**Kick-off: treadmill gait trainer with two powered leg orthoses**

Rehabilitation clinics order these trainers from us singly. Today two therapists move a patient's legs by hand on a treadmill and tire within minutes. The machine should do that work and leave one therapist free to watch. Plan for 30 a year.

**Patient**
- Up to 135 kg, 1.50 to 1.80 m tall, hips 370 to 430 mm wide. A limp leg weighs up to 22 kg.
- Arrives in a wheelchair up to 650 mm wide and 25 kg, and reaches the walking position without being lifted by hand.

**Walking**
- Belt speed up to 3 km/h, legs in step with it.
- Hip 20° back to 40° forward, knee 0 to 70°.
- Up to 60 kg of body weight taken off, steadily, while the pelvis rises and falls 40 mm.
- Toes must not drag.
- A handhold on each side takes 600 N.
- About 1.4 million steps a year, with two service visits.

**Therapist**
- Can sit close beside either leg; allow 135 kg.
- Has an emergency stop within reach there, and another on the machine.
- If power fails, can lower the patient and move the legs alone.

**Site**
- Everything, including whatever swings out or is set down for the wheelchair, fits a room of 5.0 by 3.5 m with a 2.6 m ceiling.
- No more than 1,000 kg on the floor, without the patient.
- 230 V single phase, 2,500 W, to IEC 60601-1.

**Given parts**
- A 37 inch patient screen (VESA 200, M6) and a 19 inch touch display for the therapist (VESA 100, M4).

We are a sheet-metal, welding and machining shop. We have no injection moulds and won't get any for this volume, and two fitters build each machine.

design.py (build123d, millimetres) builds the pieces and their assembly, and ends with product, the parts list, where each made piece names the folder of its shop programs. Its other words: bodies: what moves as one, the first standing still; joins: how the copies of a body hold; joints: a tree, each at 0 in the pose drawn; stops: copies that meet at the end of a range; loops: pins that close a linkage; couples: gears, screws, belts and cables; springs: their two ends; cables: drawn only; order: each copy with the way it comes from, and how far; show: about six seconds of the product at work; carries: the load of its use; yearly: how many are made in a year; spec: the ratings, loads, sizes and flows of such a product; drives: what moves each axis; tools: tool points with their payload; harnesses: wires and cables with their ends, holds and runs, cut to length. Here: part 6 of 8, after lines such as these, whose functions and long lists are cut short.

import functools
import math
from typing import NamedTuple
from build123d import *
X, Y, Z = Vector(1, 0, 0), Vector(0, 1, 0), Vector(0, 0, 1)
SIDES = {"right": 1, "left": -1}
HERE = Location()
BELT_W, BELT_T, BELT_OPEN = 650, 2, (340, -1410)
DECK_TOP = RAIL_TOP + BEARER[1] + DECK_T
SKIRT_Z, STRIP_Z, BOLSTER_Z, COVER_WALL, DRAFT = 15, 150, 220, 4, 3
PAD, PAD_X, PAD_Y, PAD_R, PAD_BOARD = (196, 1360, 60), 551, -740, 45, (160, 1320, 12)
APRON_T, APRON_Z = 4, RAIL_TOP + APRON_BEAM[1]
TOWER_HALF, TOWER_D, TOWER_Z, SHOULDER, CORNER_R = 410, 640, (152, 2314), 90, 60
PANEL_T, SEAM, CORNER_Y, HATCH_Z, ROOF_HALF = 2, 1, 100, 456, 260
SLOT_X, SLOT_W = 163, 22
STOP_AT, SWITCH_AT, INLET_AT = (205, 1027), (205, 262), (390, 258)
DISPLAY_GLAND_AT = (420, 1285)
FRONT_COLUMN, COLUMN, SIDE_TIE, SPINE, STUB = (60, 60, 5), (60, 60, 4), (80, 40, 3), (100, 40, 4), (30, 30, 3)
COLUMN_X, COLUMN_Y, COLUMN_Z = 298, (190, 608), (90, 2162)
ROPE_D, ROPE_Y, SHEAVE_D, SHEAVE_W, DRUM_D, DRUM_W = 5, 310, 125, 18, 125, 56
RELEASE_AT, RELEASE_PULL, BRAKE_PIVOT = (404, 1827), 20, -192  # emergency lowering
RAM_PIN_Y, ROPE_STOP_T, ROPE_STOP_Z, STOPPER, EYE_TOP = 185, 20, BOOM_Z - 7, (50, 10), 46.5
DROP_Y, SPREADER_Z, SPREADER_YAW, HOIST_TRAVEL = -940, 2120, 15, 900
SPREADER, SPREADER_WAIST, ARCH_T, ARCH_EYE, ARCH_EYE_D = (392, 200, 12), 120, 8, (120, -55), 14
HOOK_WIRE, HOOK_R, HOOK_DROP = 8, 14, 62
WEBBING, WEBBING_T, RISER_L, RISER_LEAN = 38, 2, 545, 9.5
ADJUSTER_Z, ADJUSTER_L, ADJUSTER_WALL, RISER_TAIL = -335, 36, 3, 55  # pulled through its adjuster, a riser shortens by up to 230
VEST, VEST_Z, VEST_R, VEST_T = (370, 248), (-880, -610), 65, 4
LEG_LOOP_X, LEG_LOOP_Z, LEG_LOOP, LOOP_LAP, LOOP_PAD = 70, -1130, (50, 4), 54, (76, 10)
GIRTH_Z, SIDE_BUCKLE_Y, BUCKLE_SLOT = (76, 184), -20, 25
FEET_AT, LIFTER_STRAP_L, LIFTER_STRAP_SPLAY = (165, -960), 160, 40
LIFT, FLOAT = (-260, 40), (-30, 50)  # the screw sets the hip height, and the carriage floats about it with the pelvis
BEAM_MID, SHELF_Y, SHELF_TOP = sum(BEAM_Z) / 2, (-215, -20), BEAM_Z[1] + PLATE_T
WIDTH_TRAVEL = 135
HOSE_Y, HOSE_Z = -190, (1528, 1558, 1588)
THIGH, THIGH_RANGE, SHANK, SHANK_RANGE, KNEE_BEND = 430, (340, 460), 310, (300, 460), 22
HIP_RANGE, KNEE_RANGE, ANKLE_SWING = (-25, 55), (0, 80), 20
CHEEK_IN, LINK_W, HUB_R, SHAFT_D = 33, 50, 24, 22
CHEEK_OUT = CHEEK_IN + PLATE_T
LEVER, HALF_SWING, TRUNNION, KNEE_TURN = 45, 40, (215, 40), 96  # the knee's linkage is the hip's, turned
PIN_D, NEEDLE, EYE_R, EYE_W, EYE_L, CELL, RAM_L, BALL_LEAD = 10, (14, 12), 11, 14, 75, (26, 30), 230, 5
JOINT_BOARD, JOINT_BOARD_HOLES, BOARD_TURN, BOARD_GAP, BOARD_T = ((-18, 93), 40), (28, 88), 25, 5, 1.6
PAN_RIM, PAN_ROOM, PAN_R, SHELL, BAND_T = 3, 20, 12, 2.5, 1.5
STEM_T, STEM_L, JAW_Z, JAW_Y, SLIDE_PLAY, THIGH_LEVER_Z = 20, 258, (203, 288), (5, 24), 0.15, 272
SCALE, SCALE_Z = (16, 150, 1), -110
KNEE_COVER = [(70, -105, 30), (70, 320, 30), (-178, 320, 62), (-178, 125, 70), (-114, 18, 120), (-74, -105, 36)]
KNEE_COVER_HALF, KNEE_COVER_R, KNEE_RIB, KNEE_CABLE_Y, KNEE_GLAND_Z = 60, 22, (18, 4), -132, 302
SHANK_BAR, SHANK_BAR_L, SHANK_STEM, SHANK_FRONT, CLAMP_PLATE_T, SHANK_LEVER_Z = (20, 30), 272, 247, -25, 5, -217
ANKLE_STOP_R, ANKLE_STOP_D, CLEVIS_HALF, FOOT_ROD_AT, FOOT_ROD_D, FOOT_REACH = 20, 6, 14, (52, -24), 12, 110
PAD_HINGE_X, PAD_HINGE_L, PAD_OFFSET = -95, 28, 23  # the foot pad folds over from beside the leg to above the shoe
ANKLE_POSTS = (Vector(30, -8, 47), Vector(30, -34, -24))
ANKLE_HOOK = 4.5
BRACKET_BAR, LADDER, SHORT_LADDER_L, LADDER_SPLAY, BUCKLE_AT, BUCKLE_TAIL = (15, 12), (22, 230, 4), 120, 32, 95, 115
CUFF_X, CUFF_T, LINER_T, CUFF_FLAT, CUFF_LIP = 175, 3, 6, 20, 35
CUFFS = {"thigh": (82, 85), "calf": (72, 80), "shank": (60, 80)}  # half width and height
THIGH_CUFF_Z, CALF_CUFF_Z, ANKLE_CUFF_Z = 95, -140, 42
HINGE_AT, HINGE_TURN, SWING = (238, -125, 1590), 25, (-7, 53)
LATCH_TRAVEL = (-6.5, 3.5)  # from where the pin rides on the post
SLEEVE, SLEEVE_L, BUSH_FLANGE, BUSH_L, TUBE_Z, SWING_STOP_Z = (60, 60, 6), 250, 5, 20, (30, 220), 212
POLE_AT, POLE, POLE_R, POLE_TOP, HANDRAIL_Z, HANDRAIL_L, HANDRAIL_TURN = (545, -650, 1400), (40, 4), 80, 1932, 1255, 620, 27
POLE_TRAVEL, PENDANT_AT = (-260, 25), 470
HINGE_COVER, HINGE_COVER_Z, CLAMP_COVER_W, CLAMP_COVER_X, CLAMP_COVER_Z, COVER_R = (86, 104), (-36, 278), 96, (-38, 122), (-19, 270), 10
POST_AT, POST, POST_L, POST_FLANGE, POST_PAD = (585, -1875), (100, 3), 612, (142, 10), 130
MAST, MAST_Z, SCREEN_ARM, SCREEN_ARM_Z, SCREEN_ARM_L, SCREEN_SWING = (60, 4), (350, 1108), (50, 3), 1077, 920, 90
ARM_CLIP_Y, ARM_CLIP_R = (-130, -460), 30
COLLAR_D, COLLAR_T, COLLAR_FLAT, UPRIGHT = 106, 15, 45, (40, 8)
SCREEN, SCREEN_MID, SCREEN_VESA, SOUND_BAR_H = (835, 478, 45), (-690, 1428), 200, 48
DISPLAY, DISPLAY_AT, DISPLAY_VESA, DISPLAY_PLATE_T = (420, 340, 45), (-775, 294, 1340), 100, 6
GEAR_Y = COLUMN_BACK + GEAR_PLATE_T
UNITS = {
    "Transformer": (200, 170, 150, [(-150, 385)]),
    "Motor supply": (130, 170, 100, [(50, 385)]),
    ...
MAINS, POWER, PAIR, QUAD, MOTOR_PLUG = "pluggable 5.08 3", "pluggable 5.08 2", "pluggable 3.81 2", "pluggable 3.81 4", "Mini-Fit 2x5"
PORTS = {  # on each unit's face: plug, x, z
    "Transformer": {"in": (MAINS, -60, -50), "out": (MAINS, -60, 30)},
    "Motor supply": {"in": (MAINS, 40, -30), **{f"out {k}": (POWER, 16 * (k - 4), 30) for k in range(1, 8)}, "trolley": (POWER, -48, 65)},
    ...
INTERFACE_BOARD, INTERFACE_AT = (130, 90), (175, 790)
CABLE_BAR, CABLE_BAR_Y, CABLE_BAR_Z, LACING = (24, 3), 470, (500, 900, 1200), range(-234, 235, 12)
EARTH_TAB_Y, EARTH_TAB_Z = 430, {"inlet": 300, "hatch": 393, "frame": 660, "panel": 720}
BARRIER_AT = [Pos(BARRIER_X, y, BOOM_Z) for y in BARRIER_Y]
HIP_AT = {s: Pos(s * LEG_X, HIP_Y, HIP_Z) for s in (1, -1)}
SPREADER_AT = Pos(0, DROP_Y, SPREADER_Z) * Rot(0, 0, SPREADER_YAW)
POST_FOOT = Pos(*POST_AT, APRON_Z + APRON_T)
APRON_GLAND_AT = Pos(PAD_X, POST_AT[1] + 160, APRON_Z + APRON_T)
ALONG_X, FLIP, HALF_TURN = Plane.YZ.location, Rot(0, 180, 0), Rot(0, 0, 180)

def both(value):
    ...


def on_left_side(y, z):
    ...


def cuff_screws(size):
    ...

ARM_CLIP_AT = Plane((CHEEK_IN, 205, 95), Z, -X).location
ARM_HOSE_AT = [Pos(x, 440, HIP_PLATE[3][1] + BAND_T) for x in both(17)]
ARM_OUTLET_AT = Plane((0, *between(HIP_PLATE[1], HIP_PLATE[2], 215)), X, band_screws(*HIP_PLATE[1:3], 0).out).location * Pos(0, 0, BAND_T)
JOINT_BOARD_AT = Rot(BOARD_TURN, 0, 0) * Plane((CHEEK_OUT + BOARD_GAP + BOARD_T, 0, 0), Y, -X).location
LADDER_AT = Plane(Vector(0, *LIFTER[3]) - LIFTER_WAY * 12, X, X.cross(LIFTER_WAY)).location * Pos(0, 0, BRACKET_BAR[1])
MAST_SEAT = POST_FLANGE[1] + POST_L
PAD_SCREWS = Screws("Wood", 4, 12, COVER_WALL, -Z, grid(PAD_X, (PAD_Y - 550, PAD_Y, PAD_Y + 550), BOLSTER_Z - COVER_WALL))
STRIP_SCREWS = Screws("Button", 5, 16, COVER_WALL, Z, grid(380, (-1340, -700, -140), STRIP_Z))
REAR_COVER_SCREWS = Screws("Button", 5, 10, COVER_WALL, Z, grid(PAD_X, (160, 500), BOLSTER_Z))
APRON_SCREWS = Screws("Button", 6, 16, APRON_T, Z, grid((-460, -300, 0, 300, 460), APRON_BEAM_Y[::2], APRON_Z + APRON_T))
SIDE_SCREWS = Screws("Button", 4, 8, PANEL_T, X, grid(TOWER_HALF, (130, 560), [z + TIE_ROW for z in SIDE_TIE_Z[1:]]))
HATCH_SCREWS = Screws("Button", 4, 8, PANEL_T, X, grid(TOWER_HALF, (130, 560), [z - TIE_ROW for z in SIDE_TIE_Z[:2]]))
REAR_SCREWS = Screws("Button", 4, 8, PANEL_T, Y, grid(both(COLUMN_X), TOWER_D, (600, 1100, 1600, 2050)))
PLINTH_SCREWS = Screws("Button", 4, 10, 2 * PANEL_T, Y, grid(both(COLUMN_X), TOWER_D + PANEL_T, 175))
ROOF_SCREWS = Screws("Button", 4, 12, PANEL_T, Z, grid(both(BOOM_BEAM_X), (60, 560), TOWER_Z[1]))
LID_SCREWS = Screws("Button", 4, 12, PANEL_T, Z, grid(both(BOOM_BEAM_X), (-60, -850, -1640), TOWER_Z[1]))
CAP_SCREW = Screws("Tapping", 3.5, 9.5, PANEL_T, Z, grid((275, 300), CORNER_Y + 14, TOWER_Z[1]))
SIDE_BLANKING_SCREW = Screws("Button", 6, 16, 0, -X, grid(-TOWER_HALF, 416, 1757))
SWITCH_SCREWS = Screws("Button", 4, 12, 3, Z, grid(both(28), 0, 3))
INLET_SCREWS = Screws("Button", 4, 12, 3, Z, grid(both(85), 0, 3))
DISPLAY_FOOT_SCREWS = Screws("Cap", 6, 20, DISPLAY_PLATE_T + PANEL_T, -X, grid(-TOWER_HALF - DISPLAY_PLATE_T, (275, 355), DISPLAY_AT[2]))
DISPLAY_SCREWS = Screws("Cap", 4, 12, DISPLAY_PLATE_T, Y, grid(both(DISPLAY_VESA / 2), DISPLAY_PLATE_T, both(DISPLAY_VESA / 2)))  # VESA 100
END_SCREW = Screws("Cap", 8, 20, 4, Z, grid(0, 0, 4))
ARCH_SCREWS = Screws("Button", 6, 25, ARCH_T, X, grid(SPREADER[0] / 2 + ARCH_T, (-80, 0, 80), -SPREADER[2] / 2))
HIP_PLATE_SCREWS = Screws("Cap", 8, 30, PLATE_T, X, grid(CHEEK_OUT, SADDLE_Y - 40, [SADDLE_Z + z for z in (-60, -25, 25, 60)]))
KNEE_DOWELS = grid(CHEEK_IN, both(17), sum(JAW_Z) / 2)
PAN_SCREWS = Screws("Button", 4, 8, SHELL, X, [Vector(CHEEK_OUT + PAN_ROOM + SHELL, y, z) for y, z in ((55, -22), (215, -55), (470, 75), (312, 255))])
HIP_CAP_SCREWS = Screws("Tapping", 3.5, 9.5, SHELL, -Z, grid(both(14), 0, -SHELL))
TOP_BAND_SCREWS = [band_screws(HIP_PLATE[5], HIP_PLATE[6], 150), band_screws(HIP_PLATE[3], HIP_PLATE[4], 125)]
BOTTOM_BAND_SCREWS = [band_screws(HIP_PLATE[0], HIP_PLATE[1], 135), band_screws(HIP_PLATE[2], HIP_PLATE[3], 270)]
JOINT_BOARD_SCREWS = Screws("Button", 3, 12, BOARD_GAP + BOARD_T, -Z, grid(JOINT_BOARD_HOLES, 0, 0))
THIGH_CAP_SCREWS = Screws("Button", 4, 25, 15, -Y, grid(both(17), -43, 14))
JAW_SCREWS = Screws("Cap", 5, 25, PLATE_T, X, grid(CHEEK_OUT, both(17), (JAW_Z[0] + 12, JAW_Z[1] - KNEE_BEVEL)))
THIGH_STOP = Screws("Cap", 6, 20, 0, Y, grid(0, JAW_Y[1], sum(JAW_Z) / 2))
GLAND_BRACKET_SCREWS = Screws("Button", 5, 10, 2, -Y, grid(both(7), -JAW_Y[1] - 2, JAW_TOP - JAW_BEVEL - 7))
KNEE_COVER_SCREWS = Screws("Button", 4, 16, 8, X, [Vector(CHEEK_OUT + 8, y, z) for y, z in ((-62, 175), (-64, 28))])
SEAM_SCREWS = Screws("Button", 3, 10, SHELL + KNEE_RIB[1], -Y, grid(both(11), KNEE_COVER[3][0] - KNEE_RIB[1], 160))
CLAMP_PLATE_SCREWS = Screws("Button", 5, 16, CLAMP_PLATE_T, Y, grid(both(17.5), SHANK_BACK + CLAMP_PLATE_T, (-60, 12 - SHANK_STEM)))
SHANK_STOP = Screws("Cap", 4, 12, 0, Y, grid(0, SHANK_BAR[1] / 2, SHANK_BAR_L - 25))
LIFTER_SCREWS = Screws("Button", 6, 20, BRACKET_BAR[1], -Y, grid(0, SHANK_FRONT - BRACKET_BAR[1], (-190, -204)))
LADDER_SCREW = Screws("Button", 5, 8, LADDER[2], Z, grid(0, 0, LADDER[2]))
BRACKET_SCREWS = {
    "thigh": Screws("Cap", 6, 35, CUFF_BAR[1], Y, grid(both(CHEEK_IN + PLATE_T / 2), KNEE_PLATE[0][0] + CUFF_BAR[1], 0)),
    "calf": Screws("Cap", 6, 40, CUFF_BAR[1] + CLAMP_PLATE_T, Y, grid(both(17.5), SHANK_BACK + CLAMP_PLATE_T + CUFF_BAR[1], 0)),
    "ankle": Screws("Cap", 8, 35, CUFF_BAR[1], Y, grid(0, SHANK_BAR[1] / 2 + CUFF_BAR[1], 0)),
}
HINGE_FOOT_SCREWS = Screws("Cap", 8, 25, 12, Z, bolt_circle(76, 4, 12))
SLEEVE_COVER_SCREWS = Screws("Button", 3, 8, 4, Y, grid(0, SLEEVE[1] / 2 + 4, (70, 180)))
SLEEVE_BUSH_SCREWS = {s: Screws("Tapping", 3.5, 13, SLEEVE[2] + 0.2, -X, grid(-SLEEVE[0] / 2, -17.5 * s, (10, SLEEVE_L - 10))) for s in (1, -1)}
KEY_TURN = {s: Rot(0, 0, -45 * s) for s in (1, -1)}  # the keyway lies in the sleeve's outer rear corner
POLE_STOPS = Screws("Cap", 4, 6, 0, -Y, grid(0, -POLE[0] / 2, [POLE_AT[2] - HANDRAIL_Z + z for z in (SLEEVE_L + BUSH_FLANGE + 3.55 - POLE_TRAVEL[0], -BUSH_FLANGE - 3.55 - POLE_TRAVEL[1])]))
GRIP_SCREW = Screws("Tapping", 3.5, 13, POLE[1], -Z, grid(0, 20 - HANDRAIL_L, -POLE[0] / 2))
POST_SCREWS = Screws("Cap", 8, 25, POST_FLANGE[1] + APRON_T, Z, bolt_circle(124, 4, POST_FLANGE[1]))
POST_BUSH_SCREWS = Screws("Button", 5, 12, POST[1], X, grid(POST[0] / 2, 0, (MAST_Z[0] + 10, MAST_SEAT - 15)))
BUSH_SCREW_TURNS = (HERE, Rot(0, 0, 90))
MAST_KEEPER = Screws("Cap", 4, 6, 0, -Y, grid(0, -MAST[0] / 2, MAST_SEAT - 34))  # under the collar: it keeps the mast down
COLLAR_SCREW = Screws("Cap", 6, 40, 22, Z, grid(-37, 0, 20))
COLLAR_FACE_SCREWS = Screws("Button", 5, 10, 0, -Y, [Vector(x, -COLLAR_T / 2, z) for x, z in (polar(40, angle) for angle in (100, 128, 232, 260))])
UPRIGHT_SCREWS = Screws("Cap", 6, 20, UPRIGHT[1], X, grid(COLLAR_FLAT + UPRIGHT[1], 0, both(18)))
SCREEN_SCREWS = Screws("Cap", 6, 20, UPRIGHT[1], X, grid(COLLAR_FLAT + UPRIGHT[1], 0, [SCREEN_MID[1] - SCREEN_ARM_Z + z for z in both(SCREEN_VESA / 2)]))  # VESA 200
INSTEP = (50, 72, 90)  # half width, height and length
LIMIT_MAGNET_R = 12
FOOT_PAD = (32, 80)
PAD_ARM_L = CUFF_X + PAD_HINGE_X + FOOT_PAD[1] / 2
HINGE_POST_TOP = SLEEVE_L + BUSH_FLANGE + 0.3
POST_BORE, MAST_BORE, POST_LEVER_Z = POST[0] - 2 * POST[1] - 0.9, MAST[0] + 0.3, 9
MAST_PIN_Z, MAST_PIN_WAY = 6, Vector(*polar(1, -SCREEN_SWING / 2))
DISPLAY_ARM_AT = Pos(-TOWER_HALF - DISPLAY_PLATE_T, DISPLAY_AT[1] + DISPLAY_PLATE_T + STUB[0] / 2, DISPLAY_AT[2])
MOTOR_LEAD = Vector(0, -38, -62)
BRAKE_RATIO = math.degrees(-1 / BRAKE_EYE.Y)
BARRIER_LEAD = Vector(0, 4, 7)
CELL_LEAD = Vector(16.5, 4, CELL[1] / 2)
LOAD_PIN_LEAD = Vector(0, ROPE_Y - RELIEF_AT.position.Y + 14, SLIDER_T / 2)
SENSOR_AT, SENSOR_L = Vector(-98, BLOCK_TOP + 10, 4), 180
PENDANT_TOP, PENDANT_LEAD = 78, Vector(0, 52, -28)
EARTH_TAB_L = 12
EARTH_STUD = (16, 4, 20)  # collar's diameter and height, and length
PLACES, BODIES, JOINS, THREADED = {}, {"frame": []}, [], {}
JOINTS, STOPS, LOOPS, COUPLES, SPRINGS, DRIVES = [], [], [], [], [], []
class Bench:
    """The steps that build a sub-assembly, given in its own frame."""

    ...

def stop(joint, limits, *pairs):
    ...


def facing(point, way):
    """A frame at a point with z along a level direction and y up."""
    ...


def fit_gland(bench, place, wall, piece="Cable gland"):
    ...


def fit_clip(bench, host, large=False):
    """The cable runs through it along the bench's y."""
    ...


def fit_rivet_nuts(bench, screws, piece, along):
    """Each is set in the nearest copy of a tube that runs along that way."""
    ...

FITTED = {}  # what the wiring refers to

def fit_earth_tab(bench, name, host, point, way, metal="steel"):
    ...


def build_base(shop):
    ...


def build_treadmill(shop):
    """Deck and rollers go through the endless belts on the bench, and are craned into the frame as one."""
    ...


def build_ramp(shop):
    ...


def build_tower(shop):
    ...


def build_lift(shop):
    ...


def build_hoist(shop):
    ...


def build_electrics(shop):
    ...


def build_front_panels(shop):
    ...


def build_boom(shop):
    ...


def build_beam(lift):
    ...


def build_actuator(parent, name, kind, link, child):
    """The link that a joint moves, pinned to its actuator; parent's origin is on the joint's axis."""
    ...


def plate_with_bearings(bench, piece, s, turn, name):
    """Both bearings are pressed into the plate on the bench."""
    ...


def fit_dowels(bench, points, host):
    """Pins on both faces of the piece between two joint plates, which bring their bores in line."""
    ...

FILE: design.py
def fit_joint_board(bench, name, turn):
    target = Bench(bench.name, FITTED[name]["target"].frame, FITTED[name]["target"].body, bench.steps)
    carrier = target.put("Magnet carrier", HERE, Z, 10, glue=FITTED[name]["shaft"])
    target.put("Encoder magnet", Pos(0, 0, 3), Z, 10, glue=carrier)
    target.put("Limit magnet", Pos(LIMIT_MAGNET_R, 0, 3.5), Z, 10, glue=carrier)
    board = bench.on(Rot(turn, 0, 0) * JOINT_BOARD_AT)
    board.each("Board spacer", [Pos(p + Z * BOARD_T) for p in JOINT_BOARD_SCREWS.seats], -Z, 10)
    FITTED[name].update(board=board.put("Joint board", HERE, -Z, 20), board_frame=board)
    board.screw(JOINT_BOARD_SCREWS)


def fit_cuff(bench, which, size, s, z):
    mount = bench.on(Pos(0, 0, z) * Rot(0, 90 - 90 * s, 0))
    mount.put(f"Cuff bracket {which}", HERE, Y, 20)
    mount.screw(BRACKET_SCREWS[which])
    cuff = mount.on(Pos(-CUFF_X, 0, 0))
    shell = cuff.put(f"Cuff {size}", HERE, -Y, 20)
    cuff.put("Cuff plate", Pos(0, CUFFS[size][0] - CUFF_T, 0), -Y, 20)
    cuff.screw(cuff_screws(size))
    cuff.put(f"Cuff liner {size}", HERE, -Y, 130, glue=shell)
    cuff.put(f"Cuff strap {size}", HERE, -Y, 60, sew=shell)  # one end opens, on hook-and-loop tape
    if which == "thigh":
        cuff.put("Pull strap", Rot(0, 90 - 90 * s, 0) * Pos(0, CUFFS[size][0], 12), Y, 20, sew=shell)  # its upper end hooks on the patient's vest
    return shell


def build_leg(lift, name, s):
    arm = lift.on(HIP_AT[s], f"{name} arm")
    thigh = arm.on(body=f"{name} thigh")
    knee = arm.on(Pos(0, 0, -THIGH), f"{name} knee housing")
    shank = knee.on(Rot(KNEE_BEND, 0, 0), f"{name} shank")
    bar = shank.on(Pos(0, 0, -SHANK), f"{name} shank bar")
    foot = bar.on(body=f"{name} foot")
    hip_name, knee_name = f"{name} hip", f"{name} knee"
    arm.joint(hip_name, "hinge", thigh.body, (0, 0, 0), -X, HIP_RANGE)
    thigh_slide = thigh.joint(f"{name} thigh length", "slide", knee.body, (0, 0, JAW_Z[0] - THIGH), -Z, [v - THIGH for v in THIGH_RANGE])
    knee.joint(knee_name, "hinge", shank.body, (0, 0, 0), X, [v - KNEE_BEND for v in KNEE_RANGE])
    shank_slide = shank.joint(f"{name} shank length", "slide", bar.body, (0, 0, SHANK_LEVER_Z), -Z, [v - SHANK for v in SHANK_RANGE], after={"lift": LIFT[1]})  # parked over the side pad, a leg is raised before it is drawn out by hand
    bar.joint(f"{name} ankle", "hinge", foot.body, (0, 0, 0), X, both(ANKLE_SWING), holds_by="load")

    # Hip
    unit = build_actuator(arm, hip_name, "hip", "Thigh link", thigh)
    thigh_link = BODIES[thigh.body][0]
    for hand in (-1, 1):
        group, FITTED[hip_name]["plate"] = plate_with_bearings(arm, "Hip plate", hand, 0, hip_name)
        arm.take(group, hand * X, 30)
        arm.screw(HIP_PLATE_SCREWS.sided(hand))
        if hand < 0:
            arm.take(unit, X, 30)
    fit_joint_board(arm, hip_name, 0)
    FITTED[f"{name} clip"] = fit_clip(arm.on(ARM_CLIP_AT), FITTED[hip_name]["plate"])
    thigh.put("Length scale", facing((0, SCALE[2] - STEM_T / 2, SCALE_Z), -Y), -Y, 10, glue=thigh_link)
    thigh.put("Thigh cap", HERE, -Y, 40)
    thigh.screw(THIGH_CAP_SCREWS)
    for piece, screws, glands, way in (("top", TOP_BAND_SCREWS, ARM_HOSE_AT[::-1], Z), ("bottom", BOTTOM_BAND_SCREWS, [ARM_OUTLET_AT], -Z)):
        band = arm.aside(f"{name} {piece} band")
        band.put(f"Arm band {piece}")
        FITTED[f"{name} {piece} glands"] = [fit_gland(band, place, BAND_T, "Conduit fitting" if piece == "top" else "Cable gland") for place in glands]
        arm.take(band, way, 15)
        for pair in screws:
            arm.screw(pair)

    # Knee
    housing = knee.aside(f"{name} knee unit")
    unit = build_actuator(knee, knee_name, "knee", "Shank link", shank)
    shank_link = BODIES[shank.body][0]
    housing.take(plate_with_bearings(knee, "Knee plate", -1, KNEE_TURN, knee_name)[0])
    for end, turn in (("rear", HERE), ("front", HALF_TURN)):
        jaw = housing.aside(f"{name} {end} jaw", turn)
        fit_dowels(jaw, KNEE_DOWELS[1:], jaw.put("Thigh jaw", Pos(0, 0, sum(JAW_Z) / 2)))
        housing.take(jaw, X, 20)
    housing.screw(JAW_SCREWS.sided(-1))
    housing.put("Gland bracket", HERE, -Y, 20)
    housing.screw(GLAND_BRACKET_SCREWS)
    FITTED[f"{name} knee gland"] = fit_gland(housing, Pos(0, KNEE_CABLE_Y, KNEE_GLAND_Z), 2)
    housing.take(unit, X, 100)
    group, FITTED[knee_name]["plate"] = plate_with_bearings(knee, "Knee plate", 1, KNEE_TURN, knee_name)
    housing.take(group, X, 30)
    housing.screw(JAW_SCREWS)
    fit_joint_board(housing, knee_name, KNEE_TURN)
    knee.take(housing, -Z, 140)
    stop(thigh_slide["name"], thigh_slide["range"], (knee.screw(THIGH_STOP, 60)[0], thigh_link))
    thigh_slide["holds_by"] = [knee.put("Clamp lever", facing((s * LINK_W / 2, 0, THIGH_LEVER_Z), s * X) * Rot(0, 0, 65 * s), s * X, 30), thigh_link]

    # Shank and ankle
    shank_bar = bar.put("Shank bar", HERE, Y, 40)
    stop_screw = bar.screw(SHANK_STOP)[0]
    stop(shank_slide["name"], shank_slide["range"], (stop_screw, shank.put("Shank plate", HERE, Y, 20)))
    shank.screw(CLAMP_PLATE_SCREWS)
    shank_slide["holds_by"] = [shank.put("Clamp lever", facing((s * SHANK_BAR[0] / 2, 0, SHANK_LEVER_Z), s * X) * Rot(0, 0, 90 * s), s * X, 30), shank_bar]
    bar.put("Needle bearing", ALONG_X * Pos(0, 0, -NEEDLE[1] / 2), X, 30, press=shank_bar)
    clevis = foot.put("Ankle clevis", Rot(0, 0, 90 - 90 * s), -Z, 50)
    foot.put("Dowel 10x40", ALONG_X * Pos(0, 0, -20), -s * X, 45, press=clevis)
    stop(f"{name} ankle", both(ANKLE_SWING), (foot.put("Dowel 6x40", Pos(-20, 0, ANKLE_STOP_R) * ALONG_X, -s * X, 45, press=clevis), shank_bar))
    rod_x, rod_z = FOOT_ROD_AT
    bracket = foot.aside(f"{name} foot lifter")
    bracket.put("Foot rod", Pos(s * rod_x, 0, rod_z) * Rot(0, 90 - 90 * s, 0))
    pivot = bracket.on(Pos(s * PAD_HINGE_X, -FOOT_REACH, rod_z))
    hinge = pivot.put("Pad hinge", HERE, -s * X, 30)
    folding = pivot.aside(f"{name} foot pad", Rot(0, 90 * s, 0), f"{name} foot pad")
    pad_arm = folding.put("Pad arm")
    folding.put("Foot pad", Pos(0, 0, PAD_ARM_L - FOOT_PAD[1]), Z, 90, glue=pad_arm)
    pivot.take(folding, Z, 40)
    pivot.put("Dowel 6x40", facing((0, -12, 0), Y), -Y, 45, press=hinge)
    pivot.joint(folding.body, "hinge", folding.body, (0, 0, 0), -s * Y, (0, 180))
    stop(folding.body, (0, 180), (pad_arm, hinge))
    foot.take(bracket, -Y, 50)  # slid and turned in its clamp, it sets the pad on the shoe
    foot.put("Clamp lever", facing((s * (rod_x + FOOT_ROD_D / 2), 0, rod_z), s * X), s * X, 20)
    top, bottom = (Vector(s * p.X, p.Y, p.Z) for p in ANKLE_POSTS)
    bar.put("Spring anchor", facing((s * SHANK_BAR[0] / 2, top.Y, top.Z), s * X), s * X, 12)
    foot.put("Spring anchor", facing((bottom.X, -CLEVIS_HALF, bottom.Z), -Y), -Y, 12)
    spring = bar.put("Ankle spring", Plane(top + (bottom - top).normalized() * ANKLE_HOOK, X, bottom - top).location, s * X, 15)
    SPRINGS.append({"copy": spring, "from": [bar.body, bar.point(top)], "to": [foot.body, bar.point(bottom)]})

    # Foot lifter and cuffs
    shank.put("Lifter bracket", HERE, -Y, 20)
    shank.screw(LIFTER_SCREWS)
    lifter = shank.on(LADDER_AT * Rot(0, 0, -s * LADDER_SPLAY))
    ladder = lifter.put("Ladder strap", HERE, Z, 10)
    lifter.screw(LADDER_SCREW._replace(length=12))
    lifter.put("Ratchet buckle", Pos(0, BUCKLE_AT, 0) * Rot(0, 0, 90 - 90 * s), Y, 140, clamp=ladder)
    tail = lifter.on(Pos(s * BUCKLE_TAIL, BUCKLE_AT, 0))
    tail.put("Short ladder strap", HERE, Z, 10)
    tail.screw(LADDER_SCREW)
    fit_cuff(shank, "calf", "calf", s, CALF_CUFF_Z)
    FITTED[f"{name} ankle cuff"] = {"on": fit_cuff(bar, "ankle", "shank", s, ANKLE_CUFF_Z), "at": bar.point(-s * CUFF_X, 0, ANKLE_CUFF_Z)}
    return arm, knee


def cover_leg(name, arm, knee):
    for s in (1, -1):
        hand = "AB"[s < 0]
        arm.each("Standoff", [facing((s * CHEEK_OUT, p.Y, p.Z), s * X) for p in PAN_SCREWS.seats], s * X, 12)
        pan = arm.aside(f"{name} pan {hand}")
        pan.put(f"Arm pan {hand}")
        cap = pan.on(facing((s * (CHEEK_OUT + PAN_ROOM + SHELL), 0, 0), s * X))
        cap.put("Hip cap", HERE, Z, 10)
        cap.screw(HIP_CAP_SCREWS)
        arm.take(pan, s * X, 24)
        arm.screw(PAN_SCREWS.sided(s))
        half = knee.aside(f"{name} knee cover {hand}")
        half.put(f"Knee cover {hand}")
        seam = SEAM_SCREWS._replace(seats=[SEAM_SCREWS.seats[s > 0]])
        if s > 0:
            half.put("Seam tie", Pos(0, KNEE_COVER[3][0] + SHELL, seam.seats[0].Z), Y, 10)
            half.screw(seam)
        knee.take(half, s * X, 62)
        knee.screw(KNEE_COVER_SCREWS.sided(s), 25)
    knee.screw(seam)
    fit_cuff(knee, "thigh", "thigh", SIDES[name], THIGH_CUFF_Z)


def build_handrail(lift, name, s):
    swing, rail = f"{name} swing arm", f"{name} handrail"
    origin = Pos(s * HINGE_AT[0], *HINGE_AT[1:])
    hinge_at, clamp_at = origin * Rot(0, 0, 90 - s * (90 + HINGE_TURN)), Pos(s * POLE_AT[0], *POLE_AT[1:]) * Rot(0, 0, 90)
    base = lift.aside(f"{name} hinge post", Pos(s * HINGE_AT[0], HINGE_AT[1], SHELF_TOP))
    foot = base.put("Hinge foot")
    pivot = Bench(base.name, hinge_at * Rot(0, 0, s * sum(SWING) / 2 + 90 - 90 * s), lift.body, base.steps)
    post = pivot.put("Hinge post", HERE, Z, 100, press=foot)

    arm = lift.aside(swing, body=swing)
    hinge, clamp = arm.on(hinge_at), arm.on(clamp_at)
    hinge_sleeve = hinge.put("Hinge sleeve")
    tubes = arm.each(f"Arm tube {name}", [origin * Pos(0, 0, z) for z in TUBE_Z], s * X, weld=hinge_sleeve)
    clamp_sleeve = arm.put("Clamp sleeve", clamp_at, -Y, weld=tubes)
    hinge.put("Latch nut", facing((0, s * SLEEVE[1] / 2, SLEEVE_L / 2), s * Y), s * Y, weld=hinge_sleeve)
    clamp.put("Weld nut M8", facing((0, -s * SLEEVE[1] / 2, SLEEVE_L / 2), -s * Y), -s * Y, weld=clamp_sleeve)
    for sleeve in (hinge, clamp):
        bushes = [sleeve.on(KEY_TURN[s] * end).put("Sleeve bush", HERE, -Z, 30) for end in (HERE, Pos(0, 0, SLEEVE_L) * Rot(180, 0, 0))]
        sleeve.screw(SLEEVE_BUSH_SCREWS[s])
    arm.take(base, -Z, 280)
    top = hinge.on(Pos(0, 0, HINGE_POST_TOP), lift.body)
    top.put("End washer", HERE, Z, 10)
    top.screw(END_SCREW)
    stop_pin = hinge.put("Dowel 10x60", facing((0, -SLEEVE[1] / 2, SWING_STOP_Z), Y), Y, 65, press=hinge_sleeve)
    lift.take(arm, -Y, 150)
    lift.screw(HINGE_FOOT_SCREWS.at(base.frame))

    pole_at = Pos(s * POLE_AT[0], POLE_AT[1], HANDRAIL_Z) * Rot(0, 0, s * HANDRAIL_TURN)
    keyed, pole = lift.aside(rail, pole_at, rail), lift.on(pole_at, rail)
    tube = keyed.put("Handrail")
    keyed.on(Rot(0, 0, 90 - s * HANDRAIL_TURN) * KEY_TURN[s]).put("Pole key", HERE, X, 10, weld=tube)
    pole.take(keyed, -Z, 560)
    stops = pole.screw(POLE_STOPS)
    pole.put("Pole plug", Pos(0, 0, POLE_TOP - HANDRAIL_Z), Z, 15, press=tube)
    pendant = FITTED[f"{name} pendant"] = pole.on(Pos(0, -PENDANT_AT, 0))
    case, knob = ("Pendant", "Pendant stop knob") if s < 0 else ("Handrail stop", "Handrail stop knob")
    pendant.step([pendant.copy(case, clamp=tube), pendant.copy(knob, Pos(0, -36, PENDANT_TOP))], -Y, 250)
    pole.put("Hand grip", Pos(0, -HANDRAIL_L, 0), -Y, 50)
    pole.screw(GRIP_SCREW)

    moving = lift.on(body=swing)
    for piece, place, pierced in (("Hinge cover", hinge_at, "AB"[s < 0]), ("Clamp cover", clamp_at, "AB"[s > 0])):
        halves = []
        for hand, turn in (("A", HERE), ("B", HALF_TURN)):
            halves.append(moving.copy(f"{piece} {hand}" + " pierced" * (hand == pierced), place))
            way = Vector(moving.on(place * turn).way(Y))
            moving.step(halves[-1:], path=[list(way * (45 if hand == pierced else 28.5))] + [[0, 0, 55], [0, -120, 0]] * (way.Y < -0.5))
            moving.screw_singly(SLEEVE_COVER_SCREWS.at(place * turn), 35)
    moving.put("Clamp face", clamp_at * Pos(CLAMP_COVER_X[0], 0, sum(CLAMP_COVER_Z) / 2), -Y, 10, glue=halves[0])
    latch = moving.on(hinge_at * facing((0, s * (SLEEVE[1] / 2 - SLEEVE[2]), SLEEVE_L / 2), s * Y))
    plunger = latch.step([latch.copy("Latch body"), latch.copy("Latch pin", Pos(0, 0, -LATCH_TRAVEL[0]), f"{name} latch")], Z, 40)
    lever = moving.put("Clamp lever", facing((s * (POLE_AT[0] + POLE[0] / 2), POLE_AT[1], POLE_AT[2] + SLEEVE_L / 2), s * X), s * X, 40)
    clear_of_hip = {f"{name} width": WIDTH_TRAVEL}  # the leg goes in before its rail, or the stop's cord is dragged over the hip
    lift.joint(f"{name} swing", "hinge", swing, origin.position, s * Z, SWING, after={f"{name} latch": LATCH_TRAVEL[1], **clear_of_hip}, holds_by=[plunger[1], post])
    latch.joint(f"{name} latch", "slide", f"{name} latch", (0, 0, 0), Z, LATCH_TRAVEL, after={f"{name} swing": SWING[1]}, holds_by=plunger)  # by the plunger's own spring
    moving.joint(f"{name} rail height", "slide", rail, clamp_at.position, Z, POLE_TRAVEL, holds_by=[lever, tube])
    stop(f"{name} swing", SWING, (stop_pin, post))
    stop(f"{name} rail height", POLE_TRAVEL, (stops[0], bushes[1]), (stops[1], bushes[0]))


def build_post(shop):
    post = shop.aside("screen post", POST_FOOT)
    flange = post.put("Post flange")
    tube = post.put("Post", Pos(0, 0, POST_FLANGE[1]), Z, weld=flange)
    shop.take(post, Z)
    foot = shop.on(POST_FOOT)
    foot.screw(POST_SCREWS)
    foot.put("Post skirt", HERE, Z, 650, rests="Apron-1")
    step_bush = foot.aside("post bush", Pos(0, 0, MAST_Z[0]))
    step_bush.put("Post bush")
    pin = step_bush.put("Dowel 10x90", facing(Z * MAST_PIN_Z - MAST_PIN_WAY * 45, MAST_PIN_WAY), MAST_PIN_WAY, 95)
    foot.take(step_bush, Z, 300)
    for turn in BUSH_SCREW_TURNS:
        foot.screw(POST_BUSH_SCREWS._replace(seats=POST_BUSH_SCREWS.seats[:1]).at(turn))
    mast = foot.aside("mast", body="screen arm")
    upright = mast.put("Mast", Pos(0, 0, MAST_Z[0]))
    arm = mast.put("Screen arm", Pos(0, 0, SCREEN_ARM_Z), -Y, weld=upright)
    mast.put("Mast cap", Pos(0, 0, MAST_Z[1]), Z, 30, glue=upright)
    mast.put("Arm cap", facing((0, -SCREEN_ARM_L, SCREEN_ARM_Z), -Y), -Y, 30, glue=arm)
    mast.put("Post collar", Pos(0, 0, MAST_SEAT), -Z, 330, "frame")
    mast.screw(MAST_KEEPER)
    foot.take(mast, Z, 300)
    for turn in BUSH_SCREW_TURNS:
        foot.screw(POST_BUSH_SCREWS._replace(seats=POST_BUSH_SCREWS.seats[1:]).at(turn))
    way = (X + Y).normalized()
    lever = foot.put("Clamp lever", facing(way * MAST[0] / 2 + Z * (MAST_SEAT + POST_LEVER_Z), way), way, 30)
    foot.joint("screen swing", "hinge", "screen arm", (0, 0, MAST_SEAT), -Z, (0, SCREEN_SWING), holds_by=[lever, upright])
    stop("screen swing", (0, SCREEN_SWING), (upright, pin))
    for y in ARM_CLIP_Y:
        foot.put("Arm clip", Pos(0, y, SCREEN_ARM_Z), -Y, SCREEN_ARM_L, "screen arm", clamp=arm)
    for y in both(SCREEN_VESA / 2)[::-1]:
        mount = foot.on(Pos(0, SCREEN_MID[0] + y, SCREEN_ARM_Z), "screen arm")
        mount.put("Screen collar", HERE, -Y, 360, clamp=arm)
        mount.screw(COLLAR_SCREW)
        mount.screw(COLLAR_FACE_SCREWS)
        mount.put("Screen upright", HERE, X, 20)
        mount.screw(UPRIGHT_SCREWS)
    swinging = foot.on(body="screen arm")
    screen = FITTED["screen"] = swinging.on(facing((COLLAR_FLAT, *SCREEN_MID), -X))
    screen.step([screen.copy("Patient screen"), screen.copy("Patient screen panel")], Z, 30)
    swinging.screw(SCREEN_SCREWS.at(*(Pos(0, SCREEN_MID[0] + y, SCREEN_ARM_Z) for y in both(SCREEN_VESA / 2))))


def fit_release(panel):
    """Pulling the handle lifts the winch's brake without power; the centrifugal brake then lets the patient down."""
    handle = panel.step([panel.copy("Release bush"), panel.copy("Release handle", body="release handle")], Z, 50)
    panel.put("Gland nut", Pos(0, 0, -PANEL_T - 5), -Z, 45)
    panel.joint("emergency lowering", "slide", "release handle", (0, 0, 0), Z, (0, RELEASE_PULL), holds_by=handle)  # by the handle's own spring
    stop("emergency lowering", (0, RELEASE_PULL), handle)
    COUPLES.append({"follows": "brake lever", "drive": "emergency lowering", "ratio": BRAKE_RATIO, "cable": True})


def build_side_panels(shop):
    for name, s in SIDES.items():
        panel = shop.aside(f"{name} side panel")
        inside = s * (TOWER_HALF - PANEL_T)
        fit_earth_tab(panel, f"{name} panel", panel.put(f"Side panel {name}"), (inside, EARTH_TAB_Y, EARTH_TAB_Z["panel"]), -s * X, "aluminium")
        panel.put(f"Shoulder cap {name}", HERE, -Y, 40)
        panel.screw(CAP_SCREW.sided(s))
        if s < 0:
            button = panel.on(on_left_side(*STOP_AT))
            button.put("Stop button", HERE, Z, 50)
            button.put("Stop button nut", Pos(0, 0, -PANEL_T - 5), -Z, 50)
            fit_release(panel.on(on_left_side(*RELEASE_AT)))
            fit_rivet_nuts(panel, SIDE_BLANKING_SCREW, "Side panel left", Y)
            panel.screw(SIDE_BLANKING_SCREW)
            FITTED["display gland"] = fit_gland(panel, on_left_side(*DISPLAY_GLAND_AT), PANEL_T, "Small gland")
        shop.take(panel, s * X, 160)
        shop.screw(SIDE_SCREWS.sided(s))
        hatch = shop.aside(f"{name} hatch")
        fit_earth_tab(hatch, hatch.name, hatch.put(f"Hatch {name}"), (inside, EARTH_TAB_Y, EARTH_TAB_Z["hatch"]), -s * X)
        shop.take(hatch, path=[[20 * s, 0, 0], [0, 0, 80]])
        shop.screw_singly(HATCH_SCREWS.sided(s))
        shop.step([shop.copy(f"Rear cover {name}")], path=[[4 * s, 0, 0], [0, 0, 220]])
        shop.screw(REAR_COVER_SCREWS.sided(s))
    for piece, spot, screws in (("Main switch", SWITCH_AT, SWITCH_SCREWS), ("Mains inlet", INLET_AT, INLET_SCREWS)):
        fit_rivet_nuts(shop, screws.at(on_left_side(*spot)), "Hatch left", Y)
        shop.put(piece, on_left_side(*spot), -X, 70)
        shop.screw(screws.at(on_left_side(*spot)))
    arm = shop.aside("display arm")
    foot = arm.put("Display foot", DISPLAY_ARM_AT)
    tube = arm.put("Display arm", DISPLAY_ARM_AT, -X, weld=foot)
    arm.put("Display plate", Pos(DISPLAY_AT), -Y, weld=tube)
    shop.take(arm, -X)
    shop.screw(DISPLAY_FOOT_SCREWS)
    display = FITTED["display"] = shop.on(facing(DISPLAY_AT, -Y))
    display.step([display.copy("Operator display"), display.copy("Operator display panel")], Z, 30)
    shop.screw(DISPLAY_SCREWS.at(Pos(DISPLAY_AT)))


def close_up(shop):
    rear = shop.aside("rear panel")
    fit_earth_tab(rear, rear.name, rear.put("Rear panel"), (COLUMN[0] - COLUMN_X, TOWER_D - PANEL_T, EARTH_TAB_Z["panel"]), -Y, "aluminium")
    shop.take(rear, Y, 130)
    shop.screw(REAR_SCREWS)
    for piece, way, screws in (("Boom lid", Z, LID_SCREWS), ("Roof panel", Z, ROOF_SCREWS), ("Rear plinth", Y, PLINTH_SCREWS)):
        shop.put(piece, HERE, way, 130)
        shop.screw(screws)

def build_side_covers(shop):
    for name, s in SIDES.items():
        cover = shop.aside(f"{name} side cover")
        cover.put(f"Side cover {name}")
        board = cover.put("Pad board", Pos(s * PAD_X, PAD_Y, BOLSTER_Z), Z)
        cover.screw(PAD_SCREWS.sided(s))
        cover.put("Side pad", Pos(s * PAD_X, PAD_Y, BOLSTER_Z), Z, glue=board)
        shop.take(cover, Z, 220)
        shop.screw(STRIP_SCREWS.sided(s))


def build_harness(shop):
    spreader = shop.aside("spreader", SPREADER_AT, "spreader")
    spreader.put("Spreader plate")
    spreader.put("Rope stopper", Pos(0, 0, EYE_TOP - 0.2), Z, 20, rests=spreader.put("Eye bolt", HERE, Z, 20))  # threaded on the rope
    spreader.put("Eye bolt nut", Pos(0, 0, -SPREADER[2]) * FLIP, -Z, 10)
    risers = []
    for turn in (HERE, HALF_TURN):
        end = spreader.on(turn)
        arch = end.put("Spreader arch", Pos(SPREADER[0] / 2, 0, 0), X, 20)
        end.screw(ARCH_SCREWS)
        for s in (1, -1):
            hang = ARCH_EYE[1] - ARCH_EYE_D / 2 - math.sqrt((HOOK_R - HOOK_WIRE / 2) ** 2 - (ARCH_T / 2) ** 2) + 0.05
            leaning = end.on(Pos((SPREADER[0] + ARCH_T) / 2, s * ARCH_EYE[0], hang) * Rot(0, RISER_LEAN, 0))
            hook = leaning.copy("Snap hook", Rot(90, 0, 0), linked=arch)
            leaning.step([hook], s * Y, 40, turn={"at": leaning.point(0, 0, 0), "axis": leaning.way(-Y), "angle": 125})
            hanging = leaning.on(Pos(0, 0, -HOOK_DROP) * Rot(0, 0, 90 + 90 * s))
            riser = hanging.wind("Riser", HERE, "threaded")
            leaning.put("Snap hook gate", Rot(90, 0, 0), s * Y, 40)
            adjuster = hanging.put("Riser adjuster", facing((0, ADJUSTER_WALL - HOOK_WIRE / 2, ADJUSTER_Z), -Y), -Z, 80, clamp=riser)
            risers.append(hanging.put("Vest strap", HERE, Y, 20, sew=adjuster))
    body = spreader.on(Pos(0, 0, VEST_Z[0]))
    vest = body.put("Harness vest", HERE, -Z, 120, sew=risers)
    for x in both(LEG_LOOP_X):
        buckle = body.put("Loop buckle", facing((x, -VEST[1] / 2, ADJUSTER_L / 2 + 2), -Y), -Y, 20, sew=vest)
        body.put("Loop pad", Pos(x, 0, 0), X * math.copysign(1, x), 80, glue=body.put("Leg loop", Pos(x, 0, 0), -Z, 100, sew=vest, clamp=buckle))
    body.each("Front buckle", [facing((0, -VEST[1] / 2, z), -Y) for z in (40, 110, 180)], -Y, 20, sew=vest)
    for z in GIRTH_Z:
        for s in (1, -1):
            tab = body.put("Girth tab", Pos(0, 0, z) * Rot(0, 90 - 90 * s, 0), -Y, 120, sew=vest)
            body.put("Side buckle", facing((s * (VEST[0] / 2 + WEBBING_T), SIDE_BUCKLE_Y, z), s * X), s * X, 20, sew=tab)
        body.wind("Girth strap", Pos(0, 0, z), "threaded", sew=vest)
    shop.take(spreader, path=[[0, 0, -30], [0, -1200, 0]])
    shop.on(body="trolley").joint("hoist", "cord", "spreader", (0, DROP_Y, ROPE_STOP_Z), -Z, (0, HOIST_TRAVEL))
    COUPLES.append({"follows": "hoist", "drive": "winch", "ratio": math.radians(DRUM_D / 2), "drum": "Drum-1"})
    for name, s in SIDES.items():
        straps = shop.aside(f"{name} foot straps", Pos(s * FEET_AT[0], FEET_AT[1], DECK_TOP + BELT_T))
        instep = straps.put("Instep strap", rests="Walking belt-1")  # worn on the patient's shoe, and not fixed to the frame
        straps.put("Ankle sleeve", HERE, Y, 60, sew=instep)
        for hand, half in ((1, "Lifter buckle plug"), (-1, "Lifter buckle socket")):
            lifter = straps.on(Pos(12 * hand, 20 - INSTEP[2]) * Rot(0, 0, hand * (90 - LIFTER_STRAP_SPLAY) - 90))
            lifter.put(half, Pos(LIFTER_STRAP_L - 6, 0, WEBBING_T), Z, 20, sew=lifter.put("Lifter strap", HERE, Z, 20, sew=instep))
        shop.take(straps, Z, 30)


def build_all():
    shop = Bench("trainer")
    lift = shop.on(body="carriage")
    for stage in (build_base, build_treadmill, build_side_covers, build_tower, build_lift, build_electrics, build_hoist, build_front_panels, build_boom):
        stage(shop)
    build_beam(lift)
    legs = {name: build_leg(lift, name, s) for name, s in SIDES.items()}
    apron = shop.aside("apron")
    apron.put("Apron")
    FITTED["apron gland"] = fit_gland(apron, APRON_GLAND_AT, APRON_T, "Small gland")
    shop.take(apron, Z, 150)
    shop.screw(APRON_SCREWS)
    build_post(shop)
    build_side_panels(shop)
    for name, s in SIDES.items():
        cover_leg(name, *legs[name])
        build_handrail(lift, name, s)
    close_up(shop)
    build_harness(shop)
    build_ramp(shop)
    return shop.steps


ORDER = build_all()


# ---- Wiring

HARNESSES, TIED = [], set()
WIRED_AFTER = "Operator display-1"
SERVO_AMPS = 9  # at rated torque
MAINS_CORES = [("L", "brown"), ("N", "blue"), ("PE", "green-yellow")]
MOTOR_CORES = [("U", "brown"), ("V", "black"), ("W", "grey"), ("PE", "green-yellow")]
ENCODER_CORES = [("5V", "red 0.14 mm2"), ("0V", "blue 0.14 mm2"), ("D+", "yellow 0.14 mm2"), ("D-", "green 0.14 mm2")]
BRAKE_CORES = [("BRAKE+", "white 0.25 mm2"), ("BRAKE-", "violet 0.25 mm2")]
STOP_CORES = [("S11", "brown"), ("S12", "white"), ("S21", "blue"), ("S22", "black")]
STO_CORES = [("STO1", "brown"), ("STO1 0V", "white"), ("STO2", "blue"), ("STO2 0V", "black")]
CUT_LENGTHS = {  # free length from each end or hold to the next
    "right hip": [205, 500, 665, 279, 885, 590, 390, 200], "right hip load cell": [225], "right knee": [205, 500, 720, 279, 920, 500, 775, 185, 340],
    "right knee load cell": [135], "left hip": [205, 635, 665, 279, 875, 590, 390, 190], "left hip load cell": [225],
    "left knee": [205, 625, 720, 279, 920, 500, 775, 185, 340], "left knee load cell": [135], "operator display": [215, 490, 290],
    "patient screen": [365, 3175, 1285, 333, 395], "pendant": [1025, 320, 365, 266, 670, 555, 345], "handrail stop": [1025, 320, 365, 266, 670, 320, 430], "inlet": [88], "primary": [465], "secondary": [140, 235],
    "control supply": [160], "first contactor": [250], "second contactor": [124], "motor supply": [200, 225], "belt drive": [215], "supply earth": [125],
    "left hatch earth": [345, 215], "left panel earth": [335], "rear panel earth": [480], "frame earth": [410], "right panel earth": [820],
    "right hatch earth": [720, 215], "48 V to drive 1": [320, 415, 165], "48 V to drive 2": [270, 415, 165], "48 V to drive 3": [225, 415, 165],
    "48 V to drive 4": [190, 415, 165], "48 V to drive 5": [180, 415, 165], "48 V to drive 6": [195, 415, 165], "48 V to drive 7": [225, 415, 165], "24 V feed 1": [195],
    "24 V feed 2": [195], "24 V feed 3": [350], "24 V feed 4": [335], "EtherCAT 1": [285, 205], "EtherCAT 2": [110], "EtherCAT 3": [110], "EtherCAT 4": [110],
    "EtherCAT 5": [110], "EtherCAT 6": [110], "EtherCAT 7": [110], "EtherCAT 8": [180, 415, 130], "network": [140], "CAN": [270], "relay state": [320], "coil 1": [245],
    "coil 2": [130], "stop button": [830, 370], "load pin": [395, 315, 285], "spring sensor": [420, 335, 300], "winch motor": [790, 200],
    "relief motor": [315, 200], "belt motor": [225], "lift motor": [165, 365], "inlet earth": [190], "safe torque off 1": [155], "safe torque off 2": [380, 180],
    **{f"safe torque off {k}": [80] for k in range(3, 9)}, "hoist limit": [48, 130, *5 * [201], 1080, 310, 185],
    "trolley supply": [112, 203, 1190, 310, 535], "trolley CAN": [98, 203, 1170, 310, 185],
}


def cores(kinds, amps, first=1):
    return [[net, str(pin), str(pin), colour, 0 if net == "PE" else amps] for pin, (net, colour) in enumerate(kinds, first)]


def port(unit, name, copy=1):
    plug, u, v = PORTS[unit][name]
    x, z = UNITS[unit][3][copy - 1]
    return {"on": f"{unit}-{copy}", "by": plug, "at": [x + u, GEAR_Y + UNITS[unit][2], z + v], "out": [0, 1, 0], "row": [1, 0, 0], "keyed": "coding key and label", "fitted_in_place": True}


def lead(copy, bench, at, out, by="lead"):
    return {"on": copy, "by": by, "at": bench.point(at), "out": bench.way(out)}


def motor_socket(copy, bench):
    return {**lead(copy, bench, MOTOR_LEAD, Z, MOTOR_PLUG), "row": bench.way(X)}


def header(board, number):
    return {"board": board, "ref": f"J{number}", "keyed": "label", "fitted_in_place": True}


def laced(x, z, d):
    """A tie on the cable bar at height z, in the free place next to x."""
    x = min((spot for spot in LACING if (spot, z) not in TIED), key=lambda spot: abs(spot - x))
    TIED.add((x, z))
    return {"tie": f"Cable bar-{CABLE_BAR_Z.index(z) + 1}", "at": [x, CABLE_BAR_Y - d / 2 - 0.3, z], "along": [0, 0, 1]}


def drop(end, d):
    """Ties on the two upper cable bars, for a cable that comes down from the boom."""
    return [laced(end["at"][0], z, d) for z in CABLE_BAR_Z[:0:-1]]


def harness(name, runs, cables, after=WIRED_AFTER):
    """Runs are (cover, ends, holds and points in turn); cables are (kind, diameter, from, to, cores)."""
    nodes, lengths, listed = [], iter(CUT_LENGTHS.get(name, ())), []
    is_end = lambda node: "out" in node or "board" in node
    label = lambda node: f"{'X' if is_end(node) else 'H'}{nodes.index(node) + 1}"
    for cover, *stations in runs:
        via = []
        for station in stations:
            if isinstance(station, dict):
                nodes += [station] * (station not in nodes)
                via += [label(station)] + ([] if station is stations[-1] else [next(lengths, 0)])
            else:
                via.append(list(station))
        listed.append({"via": via, **({"cover": cover} if cover else {})})
    HARNESSES.append({
        "name": name, "after": after, "runs": listed,
        "ends": {label(node): node for node in nodes if is_end(node)},
        "holds": {label(node): node for node in nodes if not is_end(node)},
        "cables": [{"kind": kind, "d": d, "from": label(a), "to": label(b), **({"cores": inside} if isinstance(inside, list) else {"amps": inside})} for kind, d, a, b, inside in cables],
    })


def cable(name, kind, d, inside, start, end, *points):
    """One cable inside the tower, tied to each bar that it passes after its points."""
    source = points[-1] if points else start["at"]
    x, _, z = end.get("at") or (INTERFACE_AT[0], 0, INTERFACE_AT[1])
    bars = sorted((bar for bar in CABLE_BAR_Z if min(source[2], z) + 60 < bar < max(source[2], z) - 60), key=lambda bar: abs(bar - source[2]))
    harness(name, [(None, start, *points, *(laced(x, bar, d) for bar in bars), end)], [(kind, d, start, end, inside)])


def wire_leg(name, s):
    arm = FITTED[f"{name} hip"]["joint"]
    for k, kind in enumerate(("hip", "knee")):
        unit, number = FITTED[f"{name} {kind}"], 2 * (s < 0) + k + 1
        servo, bus = port("Servo drive", "motor", 4 + s * (3 - k)), header("Interface board-1", 2 + number)
        motor, board = motor_socket(unit["motor"], unit["flange"]), header(unit["board"], 1)
        bar = laced(s * (SLOT_X + 12 * k + 5), CABLE_BAR_Z[-1], 11)
        inner, shelf, top = (FITTED[f"{name} {place} glands"][k] for place in ("inner", "shelf", "top"))
        hose = [(s * (150 - 14 * k), -300 - 20 * k, 1470), (s * (165 - 14 * k), -400 - 14 * k, 1330), (s * 250, -440 - 14 * k, 1310), (s * 320, -440, 1480), (top["at"][0] - s * 15, -350, 1580)]
        runs = [(None, servo, bar), (None, bus, bar), ("braid", bar, (s * (SLOT_X + 12 * k + 5), 380 + 25 * k, HOSE_Z[k] - 20), inner), (None, inner, shelf), ("conduit 16", shelf, *hose, top)]
        joint, window = unit["joint"], unit["board_frame"]
        if kind == "hip":
            runs += [(None, top, arm.point(10, 400, 60), arm.point(5, 290, -55), motor), (None, top, arm.point(22, 330, 130), FITTED[f"{name} clip"], arm.point(22, 110, 66), board)]
        else:
            outlet, knee = FITTED[f"{name} bottom glands"][0], FITTED[f"{name} knee gland"]
            runs += [(None, top, arm.point(-15, 420, 60), outlet), ("grey spiral", outlet, arm.point(s * 60, 280, -240), arm.point(s * 135, 80, -130), arm.point(s * 85, -100, -40), knee)]
            runs += [(None, knee, joint.point(0, -163, 225), motor), (None, knee, joint.point(41, -118, 235), joint.point(41, -106, 130), joint.point(22, -80, 72), board)]
        harness(f"{name} {kind}", runs, [
            ("4x1.0 screened robot cable with encoder pairs", 7.9, servo, motor, cores(MOTOR_CORES, SERVO_AMPS) + cores(ENCODER_CORES, 0.1, 5)),
            ("4x0.14 screened robot cable", 4.2, bus, board, cores([(f"FEED{number}>+24V", "red"), ("GND", "black"), ("CANH", "white"), ("CANL", "blue")], 0.05)),
        ])
        cell, amplifier = lead(unit["cell"], unit["cell_frame"], CELL_LEAD, Y), header(unit["board"], 2)
        loop = [arm.point(-22, 100, 18), arm.point(-5, 120, 0), arm.point(0, 75, 5)] if kind == "hip" else [window.point(62, -34, 42)]
        harness(f"{name} {kind} load cell", [(None, cell, *loop, amplifier)], [("4x0.08 robot cable", 2.5, cell, amplifier, cores([("+3V3", "red"), ("SIGP", "green"), ("SIGN", "white"), ("GND", "black")], 0.01))])


def wire_supplies(shop):
    mains = lambda name, amps, *way: cable(name, "3x1.5 cable", 7.1, cores(MAINS_CORES, amps), *way)
    inlet, switch = shop.on(on_left_side(*INLET_AT)), shop.on(on_left_side(*SWITCH_AT))
    mains("inlet", 11, lead("Mains inlet-1", inlet, (75, 0, -30), X, "screw"), lead("Main switch-1", switch, (-21, 0, -30), -X, "screw"))
    mains("primary", 11, lead("Main switch-1", switch, (0, -21, -30), -Y, "screw"), port("Transformer", "in"), (-360, 260, 175), (-260, 420, 220))
    mains("secondary", 11, port("Transformer", "out"), port("Terminal strip", "in"))
    mains("control supply", 1.2, port("Terminal strip", "fused"), port("Control supply", "in"))
    mains("first contactor", 10, port("Terminal strip", "out"), port("Contactor", "in"))
    mains("second contactor", 10, port("Contactor", "out 1"), port("Contactor", "in", 2))
    mains("motor supply", 7, port("Contactor", "out 1", 2), port("Motor supply", "in"))
    mains("belt drive", 7, port("Contactor", "out 2", 2), port("Belt drive", "in"))
    bond = lambda name, *way: cable(f"{name} earth", "1x2.5 cable", 4, cores(MAINS_CORES[2:], 0), port("Earth bar", name), *way)
    stud = {**lead(*FITTED["inlet earth"], Z * EARTH_STUD[1], -X, "ring M6"), "row": [1, 0, 0]}
    cable("inlet earth", "1x2.5 cable", 4, cores(MAINS_CORES[2:], 0), lead("Mains inlet-1", inlet, (-75, 0, -45), -X, "screw"), stud)
    bond("supply", port("Terminal strip", "earth"))
    behind = CABLE_BAR_Y + 30
    for name, *points in (("left hatch",), ("left panel",), ("rear panel",), ("frame",), ("right panel", (-100, behind, 700), (200, behind, 730)), ("right hatch", (-80, behind, 670), (150, behind, 640))):
        bond(name, lead(*FITTED[f"{name} earth"], Z * EARTH_TAB_L, Z, "spade 6.3"), *points)
    for k in range(1, 8):
        cable(f"48 V to drive {k}", "2x1.5 cable", 6.9, cores([("+48V", "red"), ("0V", "black")], 8), port("Motor supply", f"out {k}"), port("Servo drive", "supply", k))
    loads = [(port("Display computer", "supply"), 5.5), (port("Controller", "supply"), 0.7), (header("Interface board-1", 1), 0.3), (port("Safety relay", "supply"), 0.6)]
    for k, (end, amps) in enumerate(loads, 1):
        cable(f"24 V feed {k}", "2x0.75 cable", 5.6, cores([("+24V", "red"), ("GND", "black")], amps), port("Control supply", f"out {k}"), end)


def wire_controls(shop):
    chain = [port("Controller", "bus")] + [port("Servo drive", name, k) for k in range(1, 8) for name in ("bus in", "bus out")] + [port("Belt drive", "bus in")]
    for k, pair in enumerate(zip(chain[::2], chain[1::2]), 1):
        cable(f"EtherCAT {k}", "Cat6", 4, 0.1, *pair)
    cable("network", "Cat6", 4, 0.1, port("Display computer", "network"), port("Controller", "network"))
    cable("CAN", "3x0.14 screened cable", 4, cores([("CANH", "white"), ("CANL", "blue"), ("GND", "black")], 0.05), port("Controller", "CAN"), header("Interface board-1", 2))
    cable("relay state", "4x0.25 cable", 4.5, cores([("READY", "brown"), ("RESET", "white"), ("UP", "blue"), ("DOWN", "black")], 0.02), port("Controller", "relay"), port("Safety relay", "state"))
    for k in (1, 2):
        cable(f"coil {k}", "4x0.25 cable", 4.5, cores([("A1", "red"), ("A2", "black"), ("MIRROR21", "brown"), ("MIRROR22", "white")], 0.25), port("Safety relay", f"coil {k}"), port("Contactor", "coil", k))
    chain = [port("Safety relay", "belt STO"), port("Belt drive", "STO"), port("Safety relay", "STO")] + [port("Servo drive", name, k) for k in range(7, 0, -1) for name in ("STO in", "STO out")]
    for k, pair in enumerate(zip(chain[::2], chain[1::2]), 1):
        cable(f"safe torque off {k}", "4x0.25 cable", 4.5, cores(STO_CORES, 0.1), *pair)
    barrier = lead("Hoist limit switch-1", shop.on(BARRIER_AT[0]), BARRIER_LEAD, Y)
    controller = port("Controller", "hoist limit")
    run = (None, barrier, *FITTED["boom clips"], (-50, 520, 2150), *drop(controller, 4), controller)
    harness("hoist limit", [run], [("3x0.14 cable", 4, barrier, controller, cores([("+24V", "brown"), ("GND", "blue"), ("TOP", "black")], 0.03))])
    cable("stop button", "4x0.25 cable", 4.5, cores(STOP_CORES, 0.05), lead("Stop button-1", shop.on(on_left_side(*STOP_AT)), (-10, 0, -32), -X, "screw"), port("Safety relay", "stop"), (-340, 400, 1010))
    slider = FITTED["sheave slider"]
    for piece, net, number, at, tie_x in (("Load pin", "LOAD_IN", 7, LOAD_PIN_LEAD, 80), ("Spring sensor", "SPRING_IN", 8, SENSOR_AT + Vector(0, 9, 20), 0)):
        start, end = lead(f"{piece}-1", slider, at, Y), header("Interface board-1", number)
        ties = [laced(x, z, 4) for x, z in ((tie_x, CABLE_BAR_Z[2]), (INTERFACE_AT[0] - 60, CABLE_BAR_Z[1]))]
        harness(piece.lower(), [(None, start, *ties, end)], [("3x0.14 screened robot cable", 4, start, end, cores([("FEED5", "brown"), ("GND", "blue"), (net, "black")], 0.03))], "@relief screw motor")
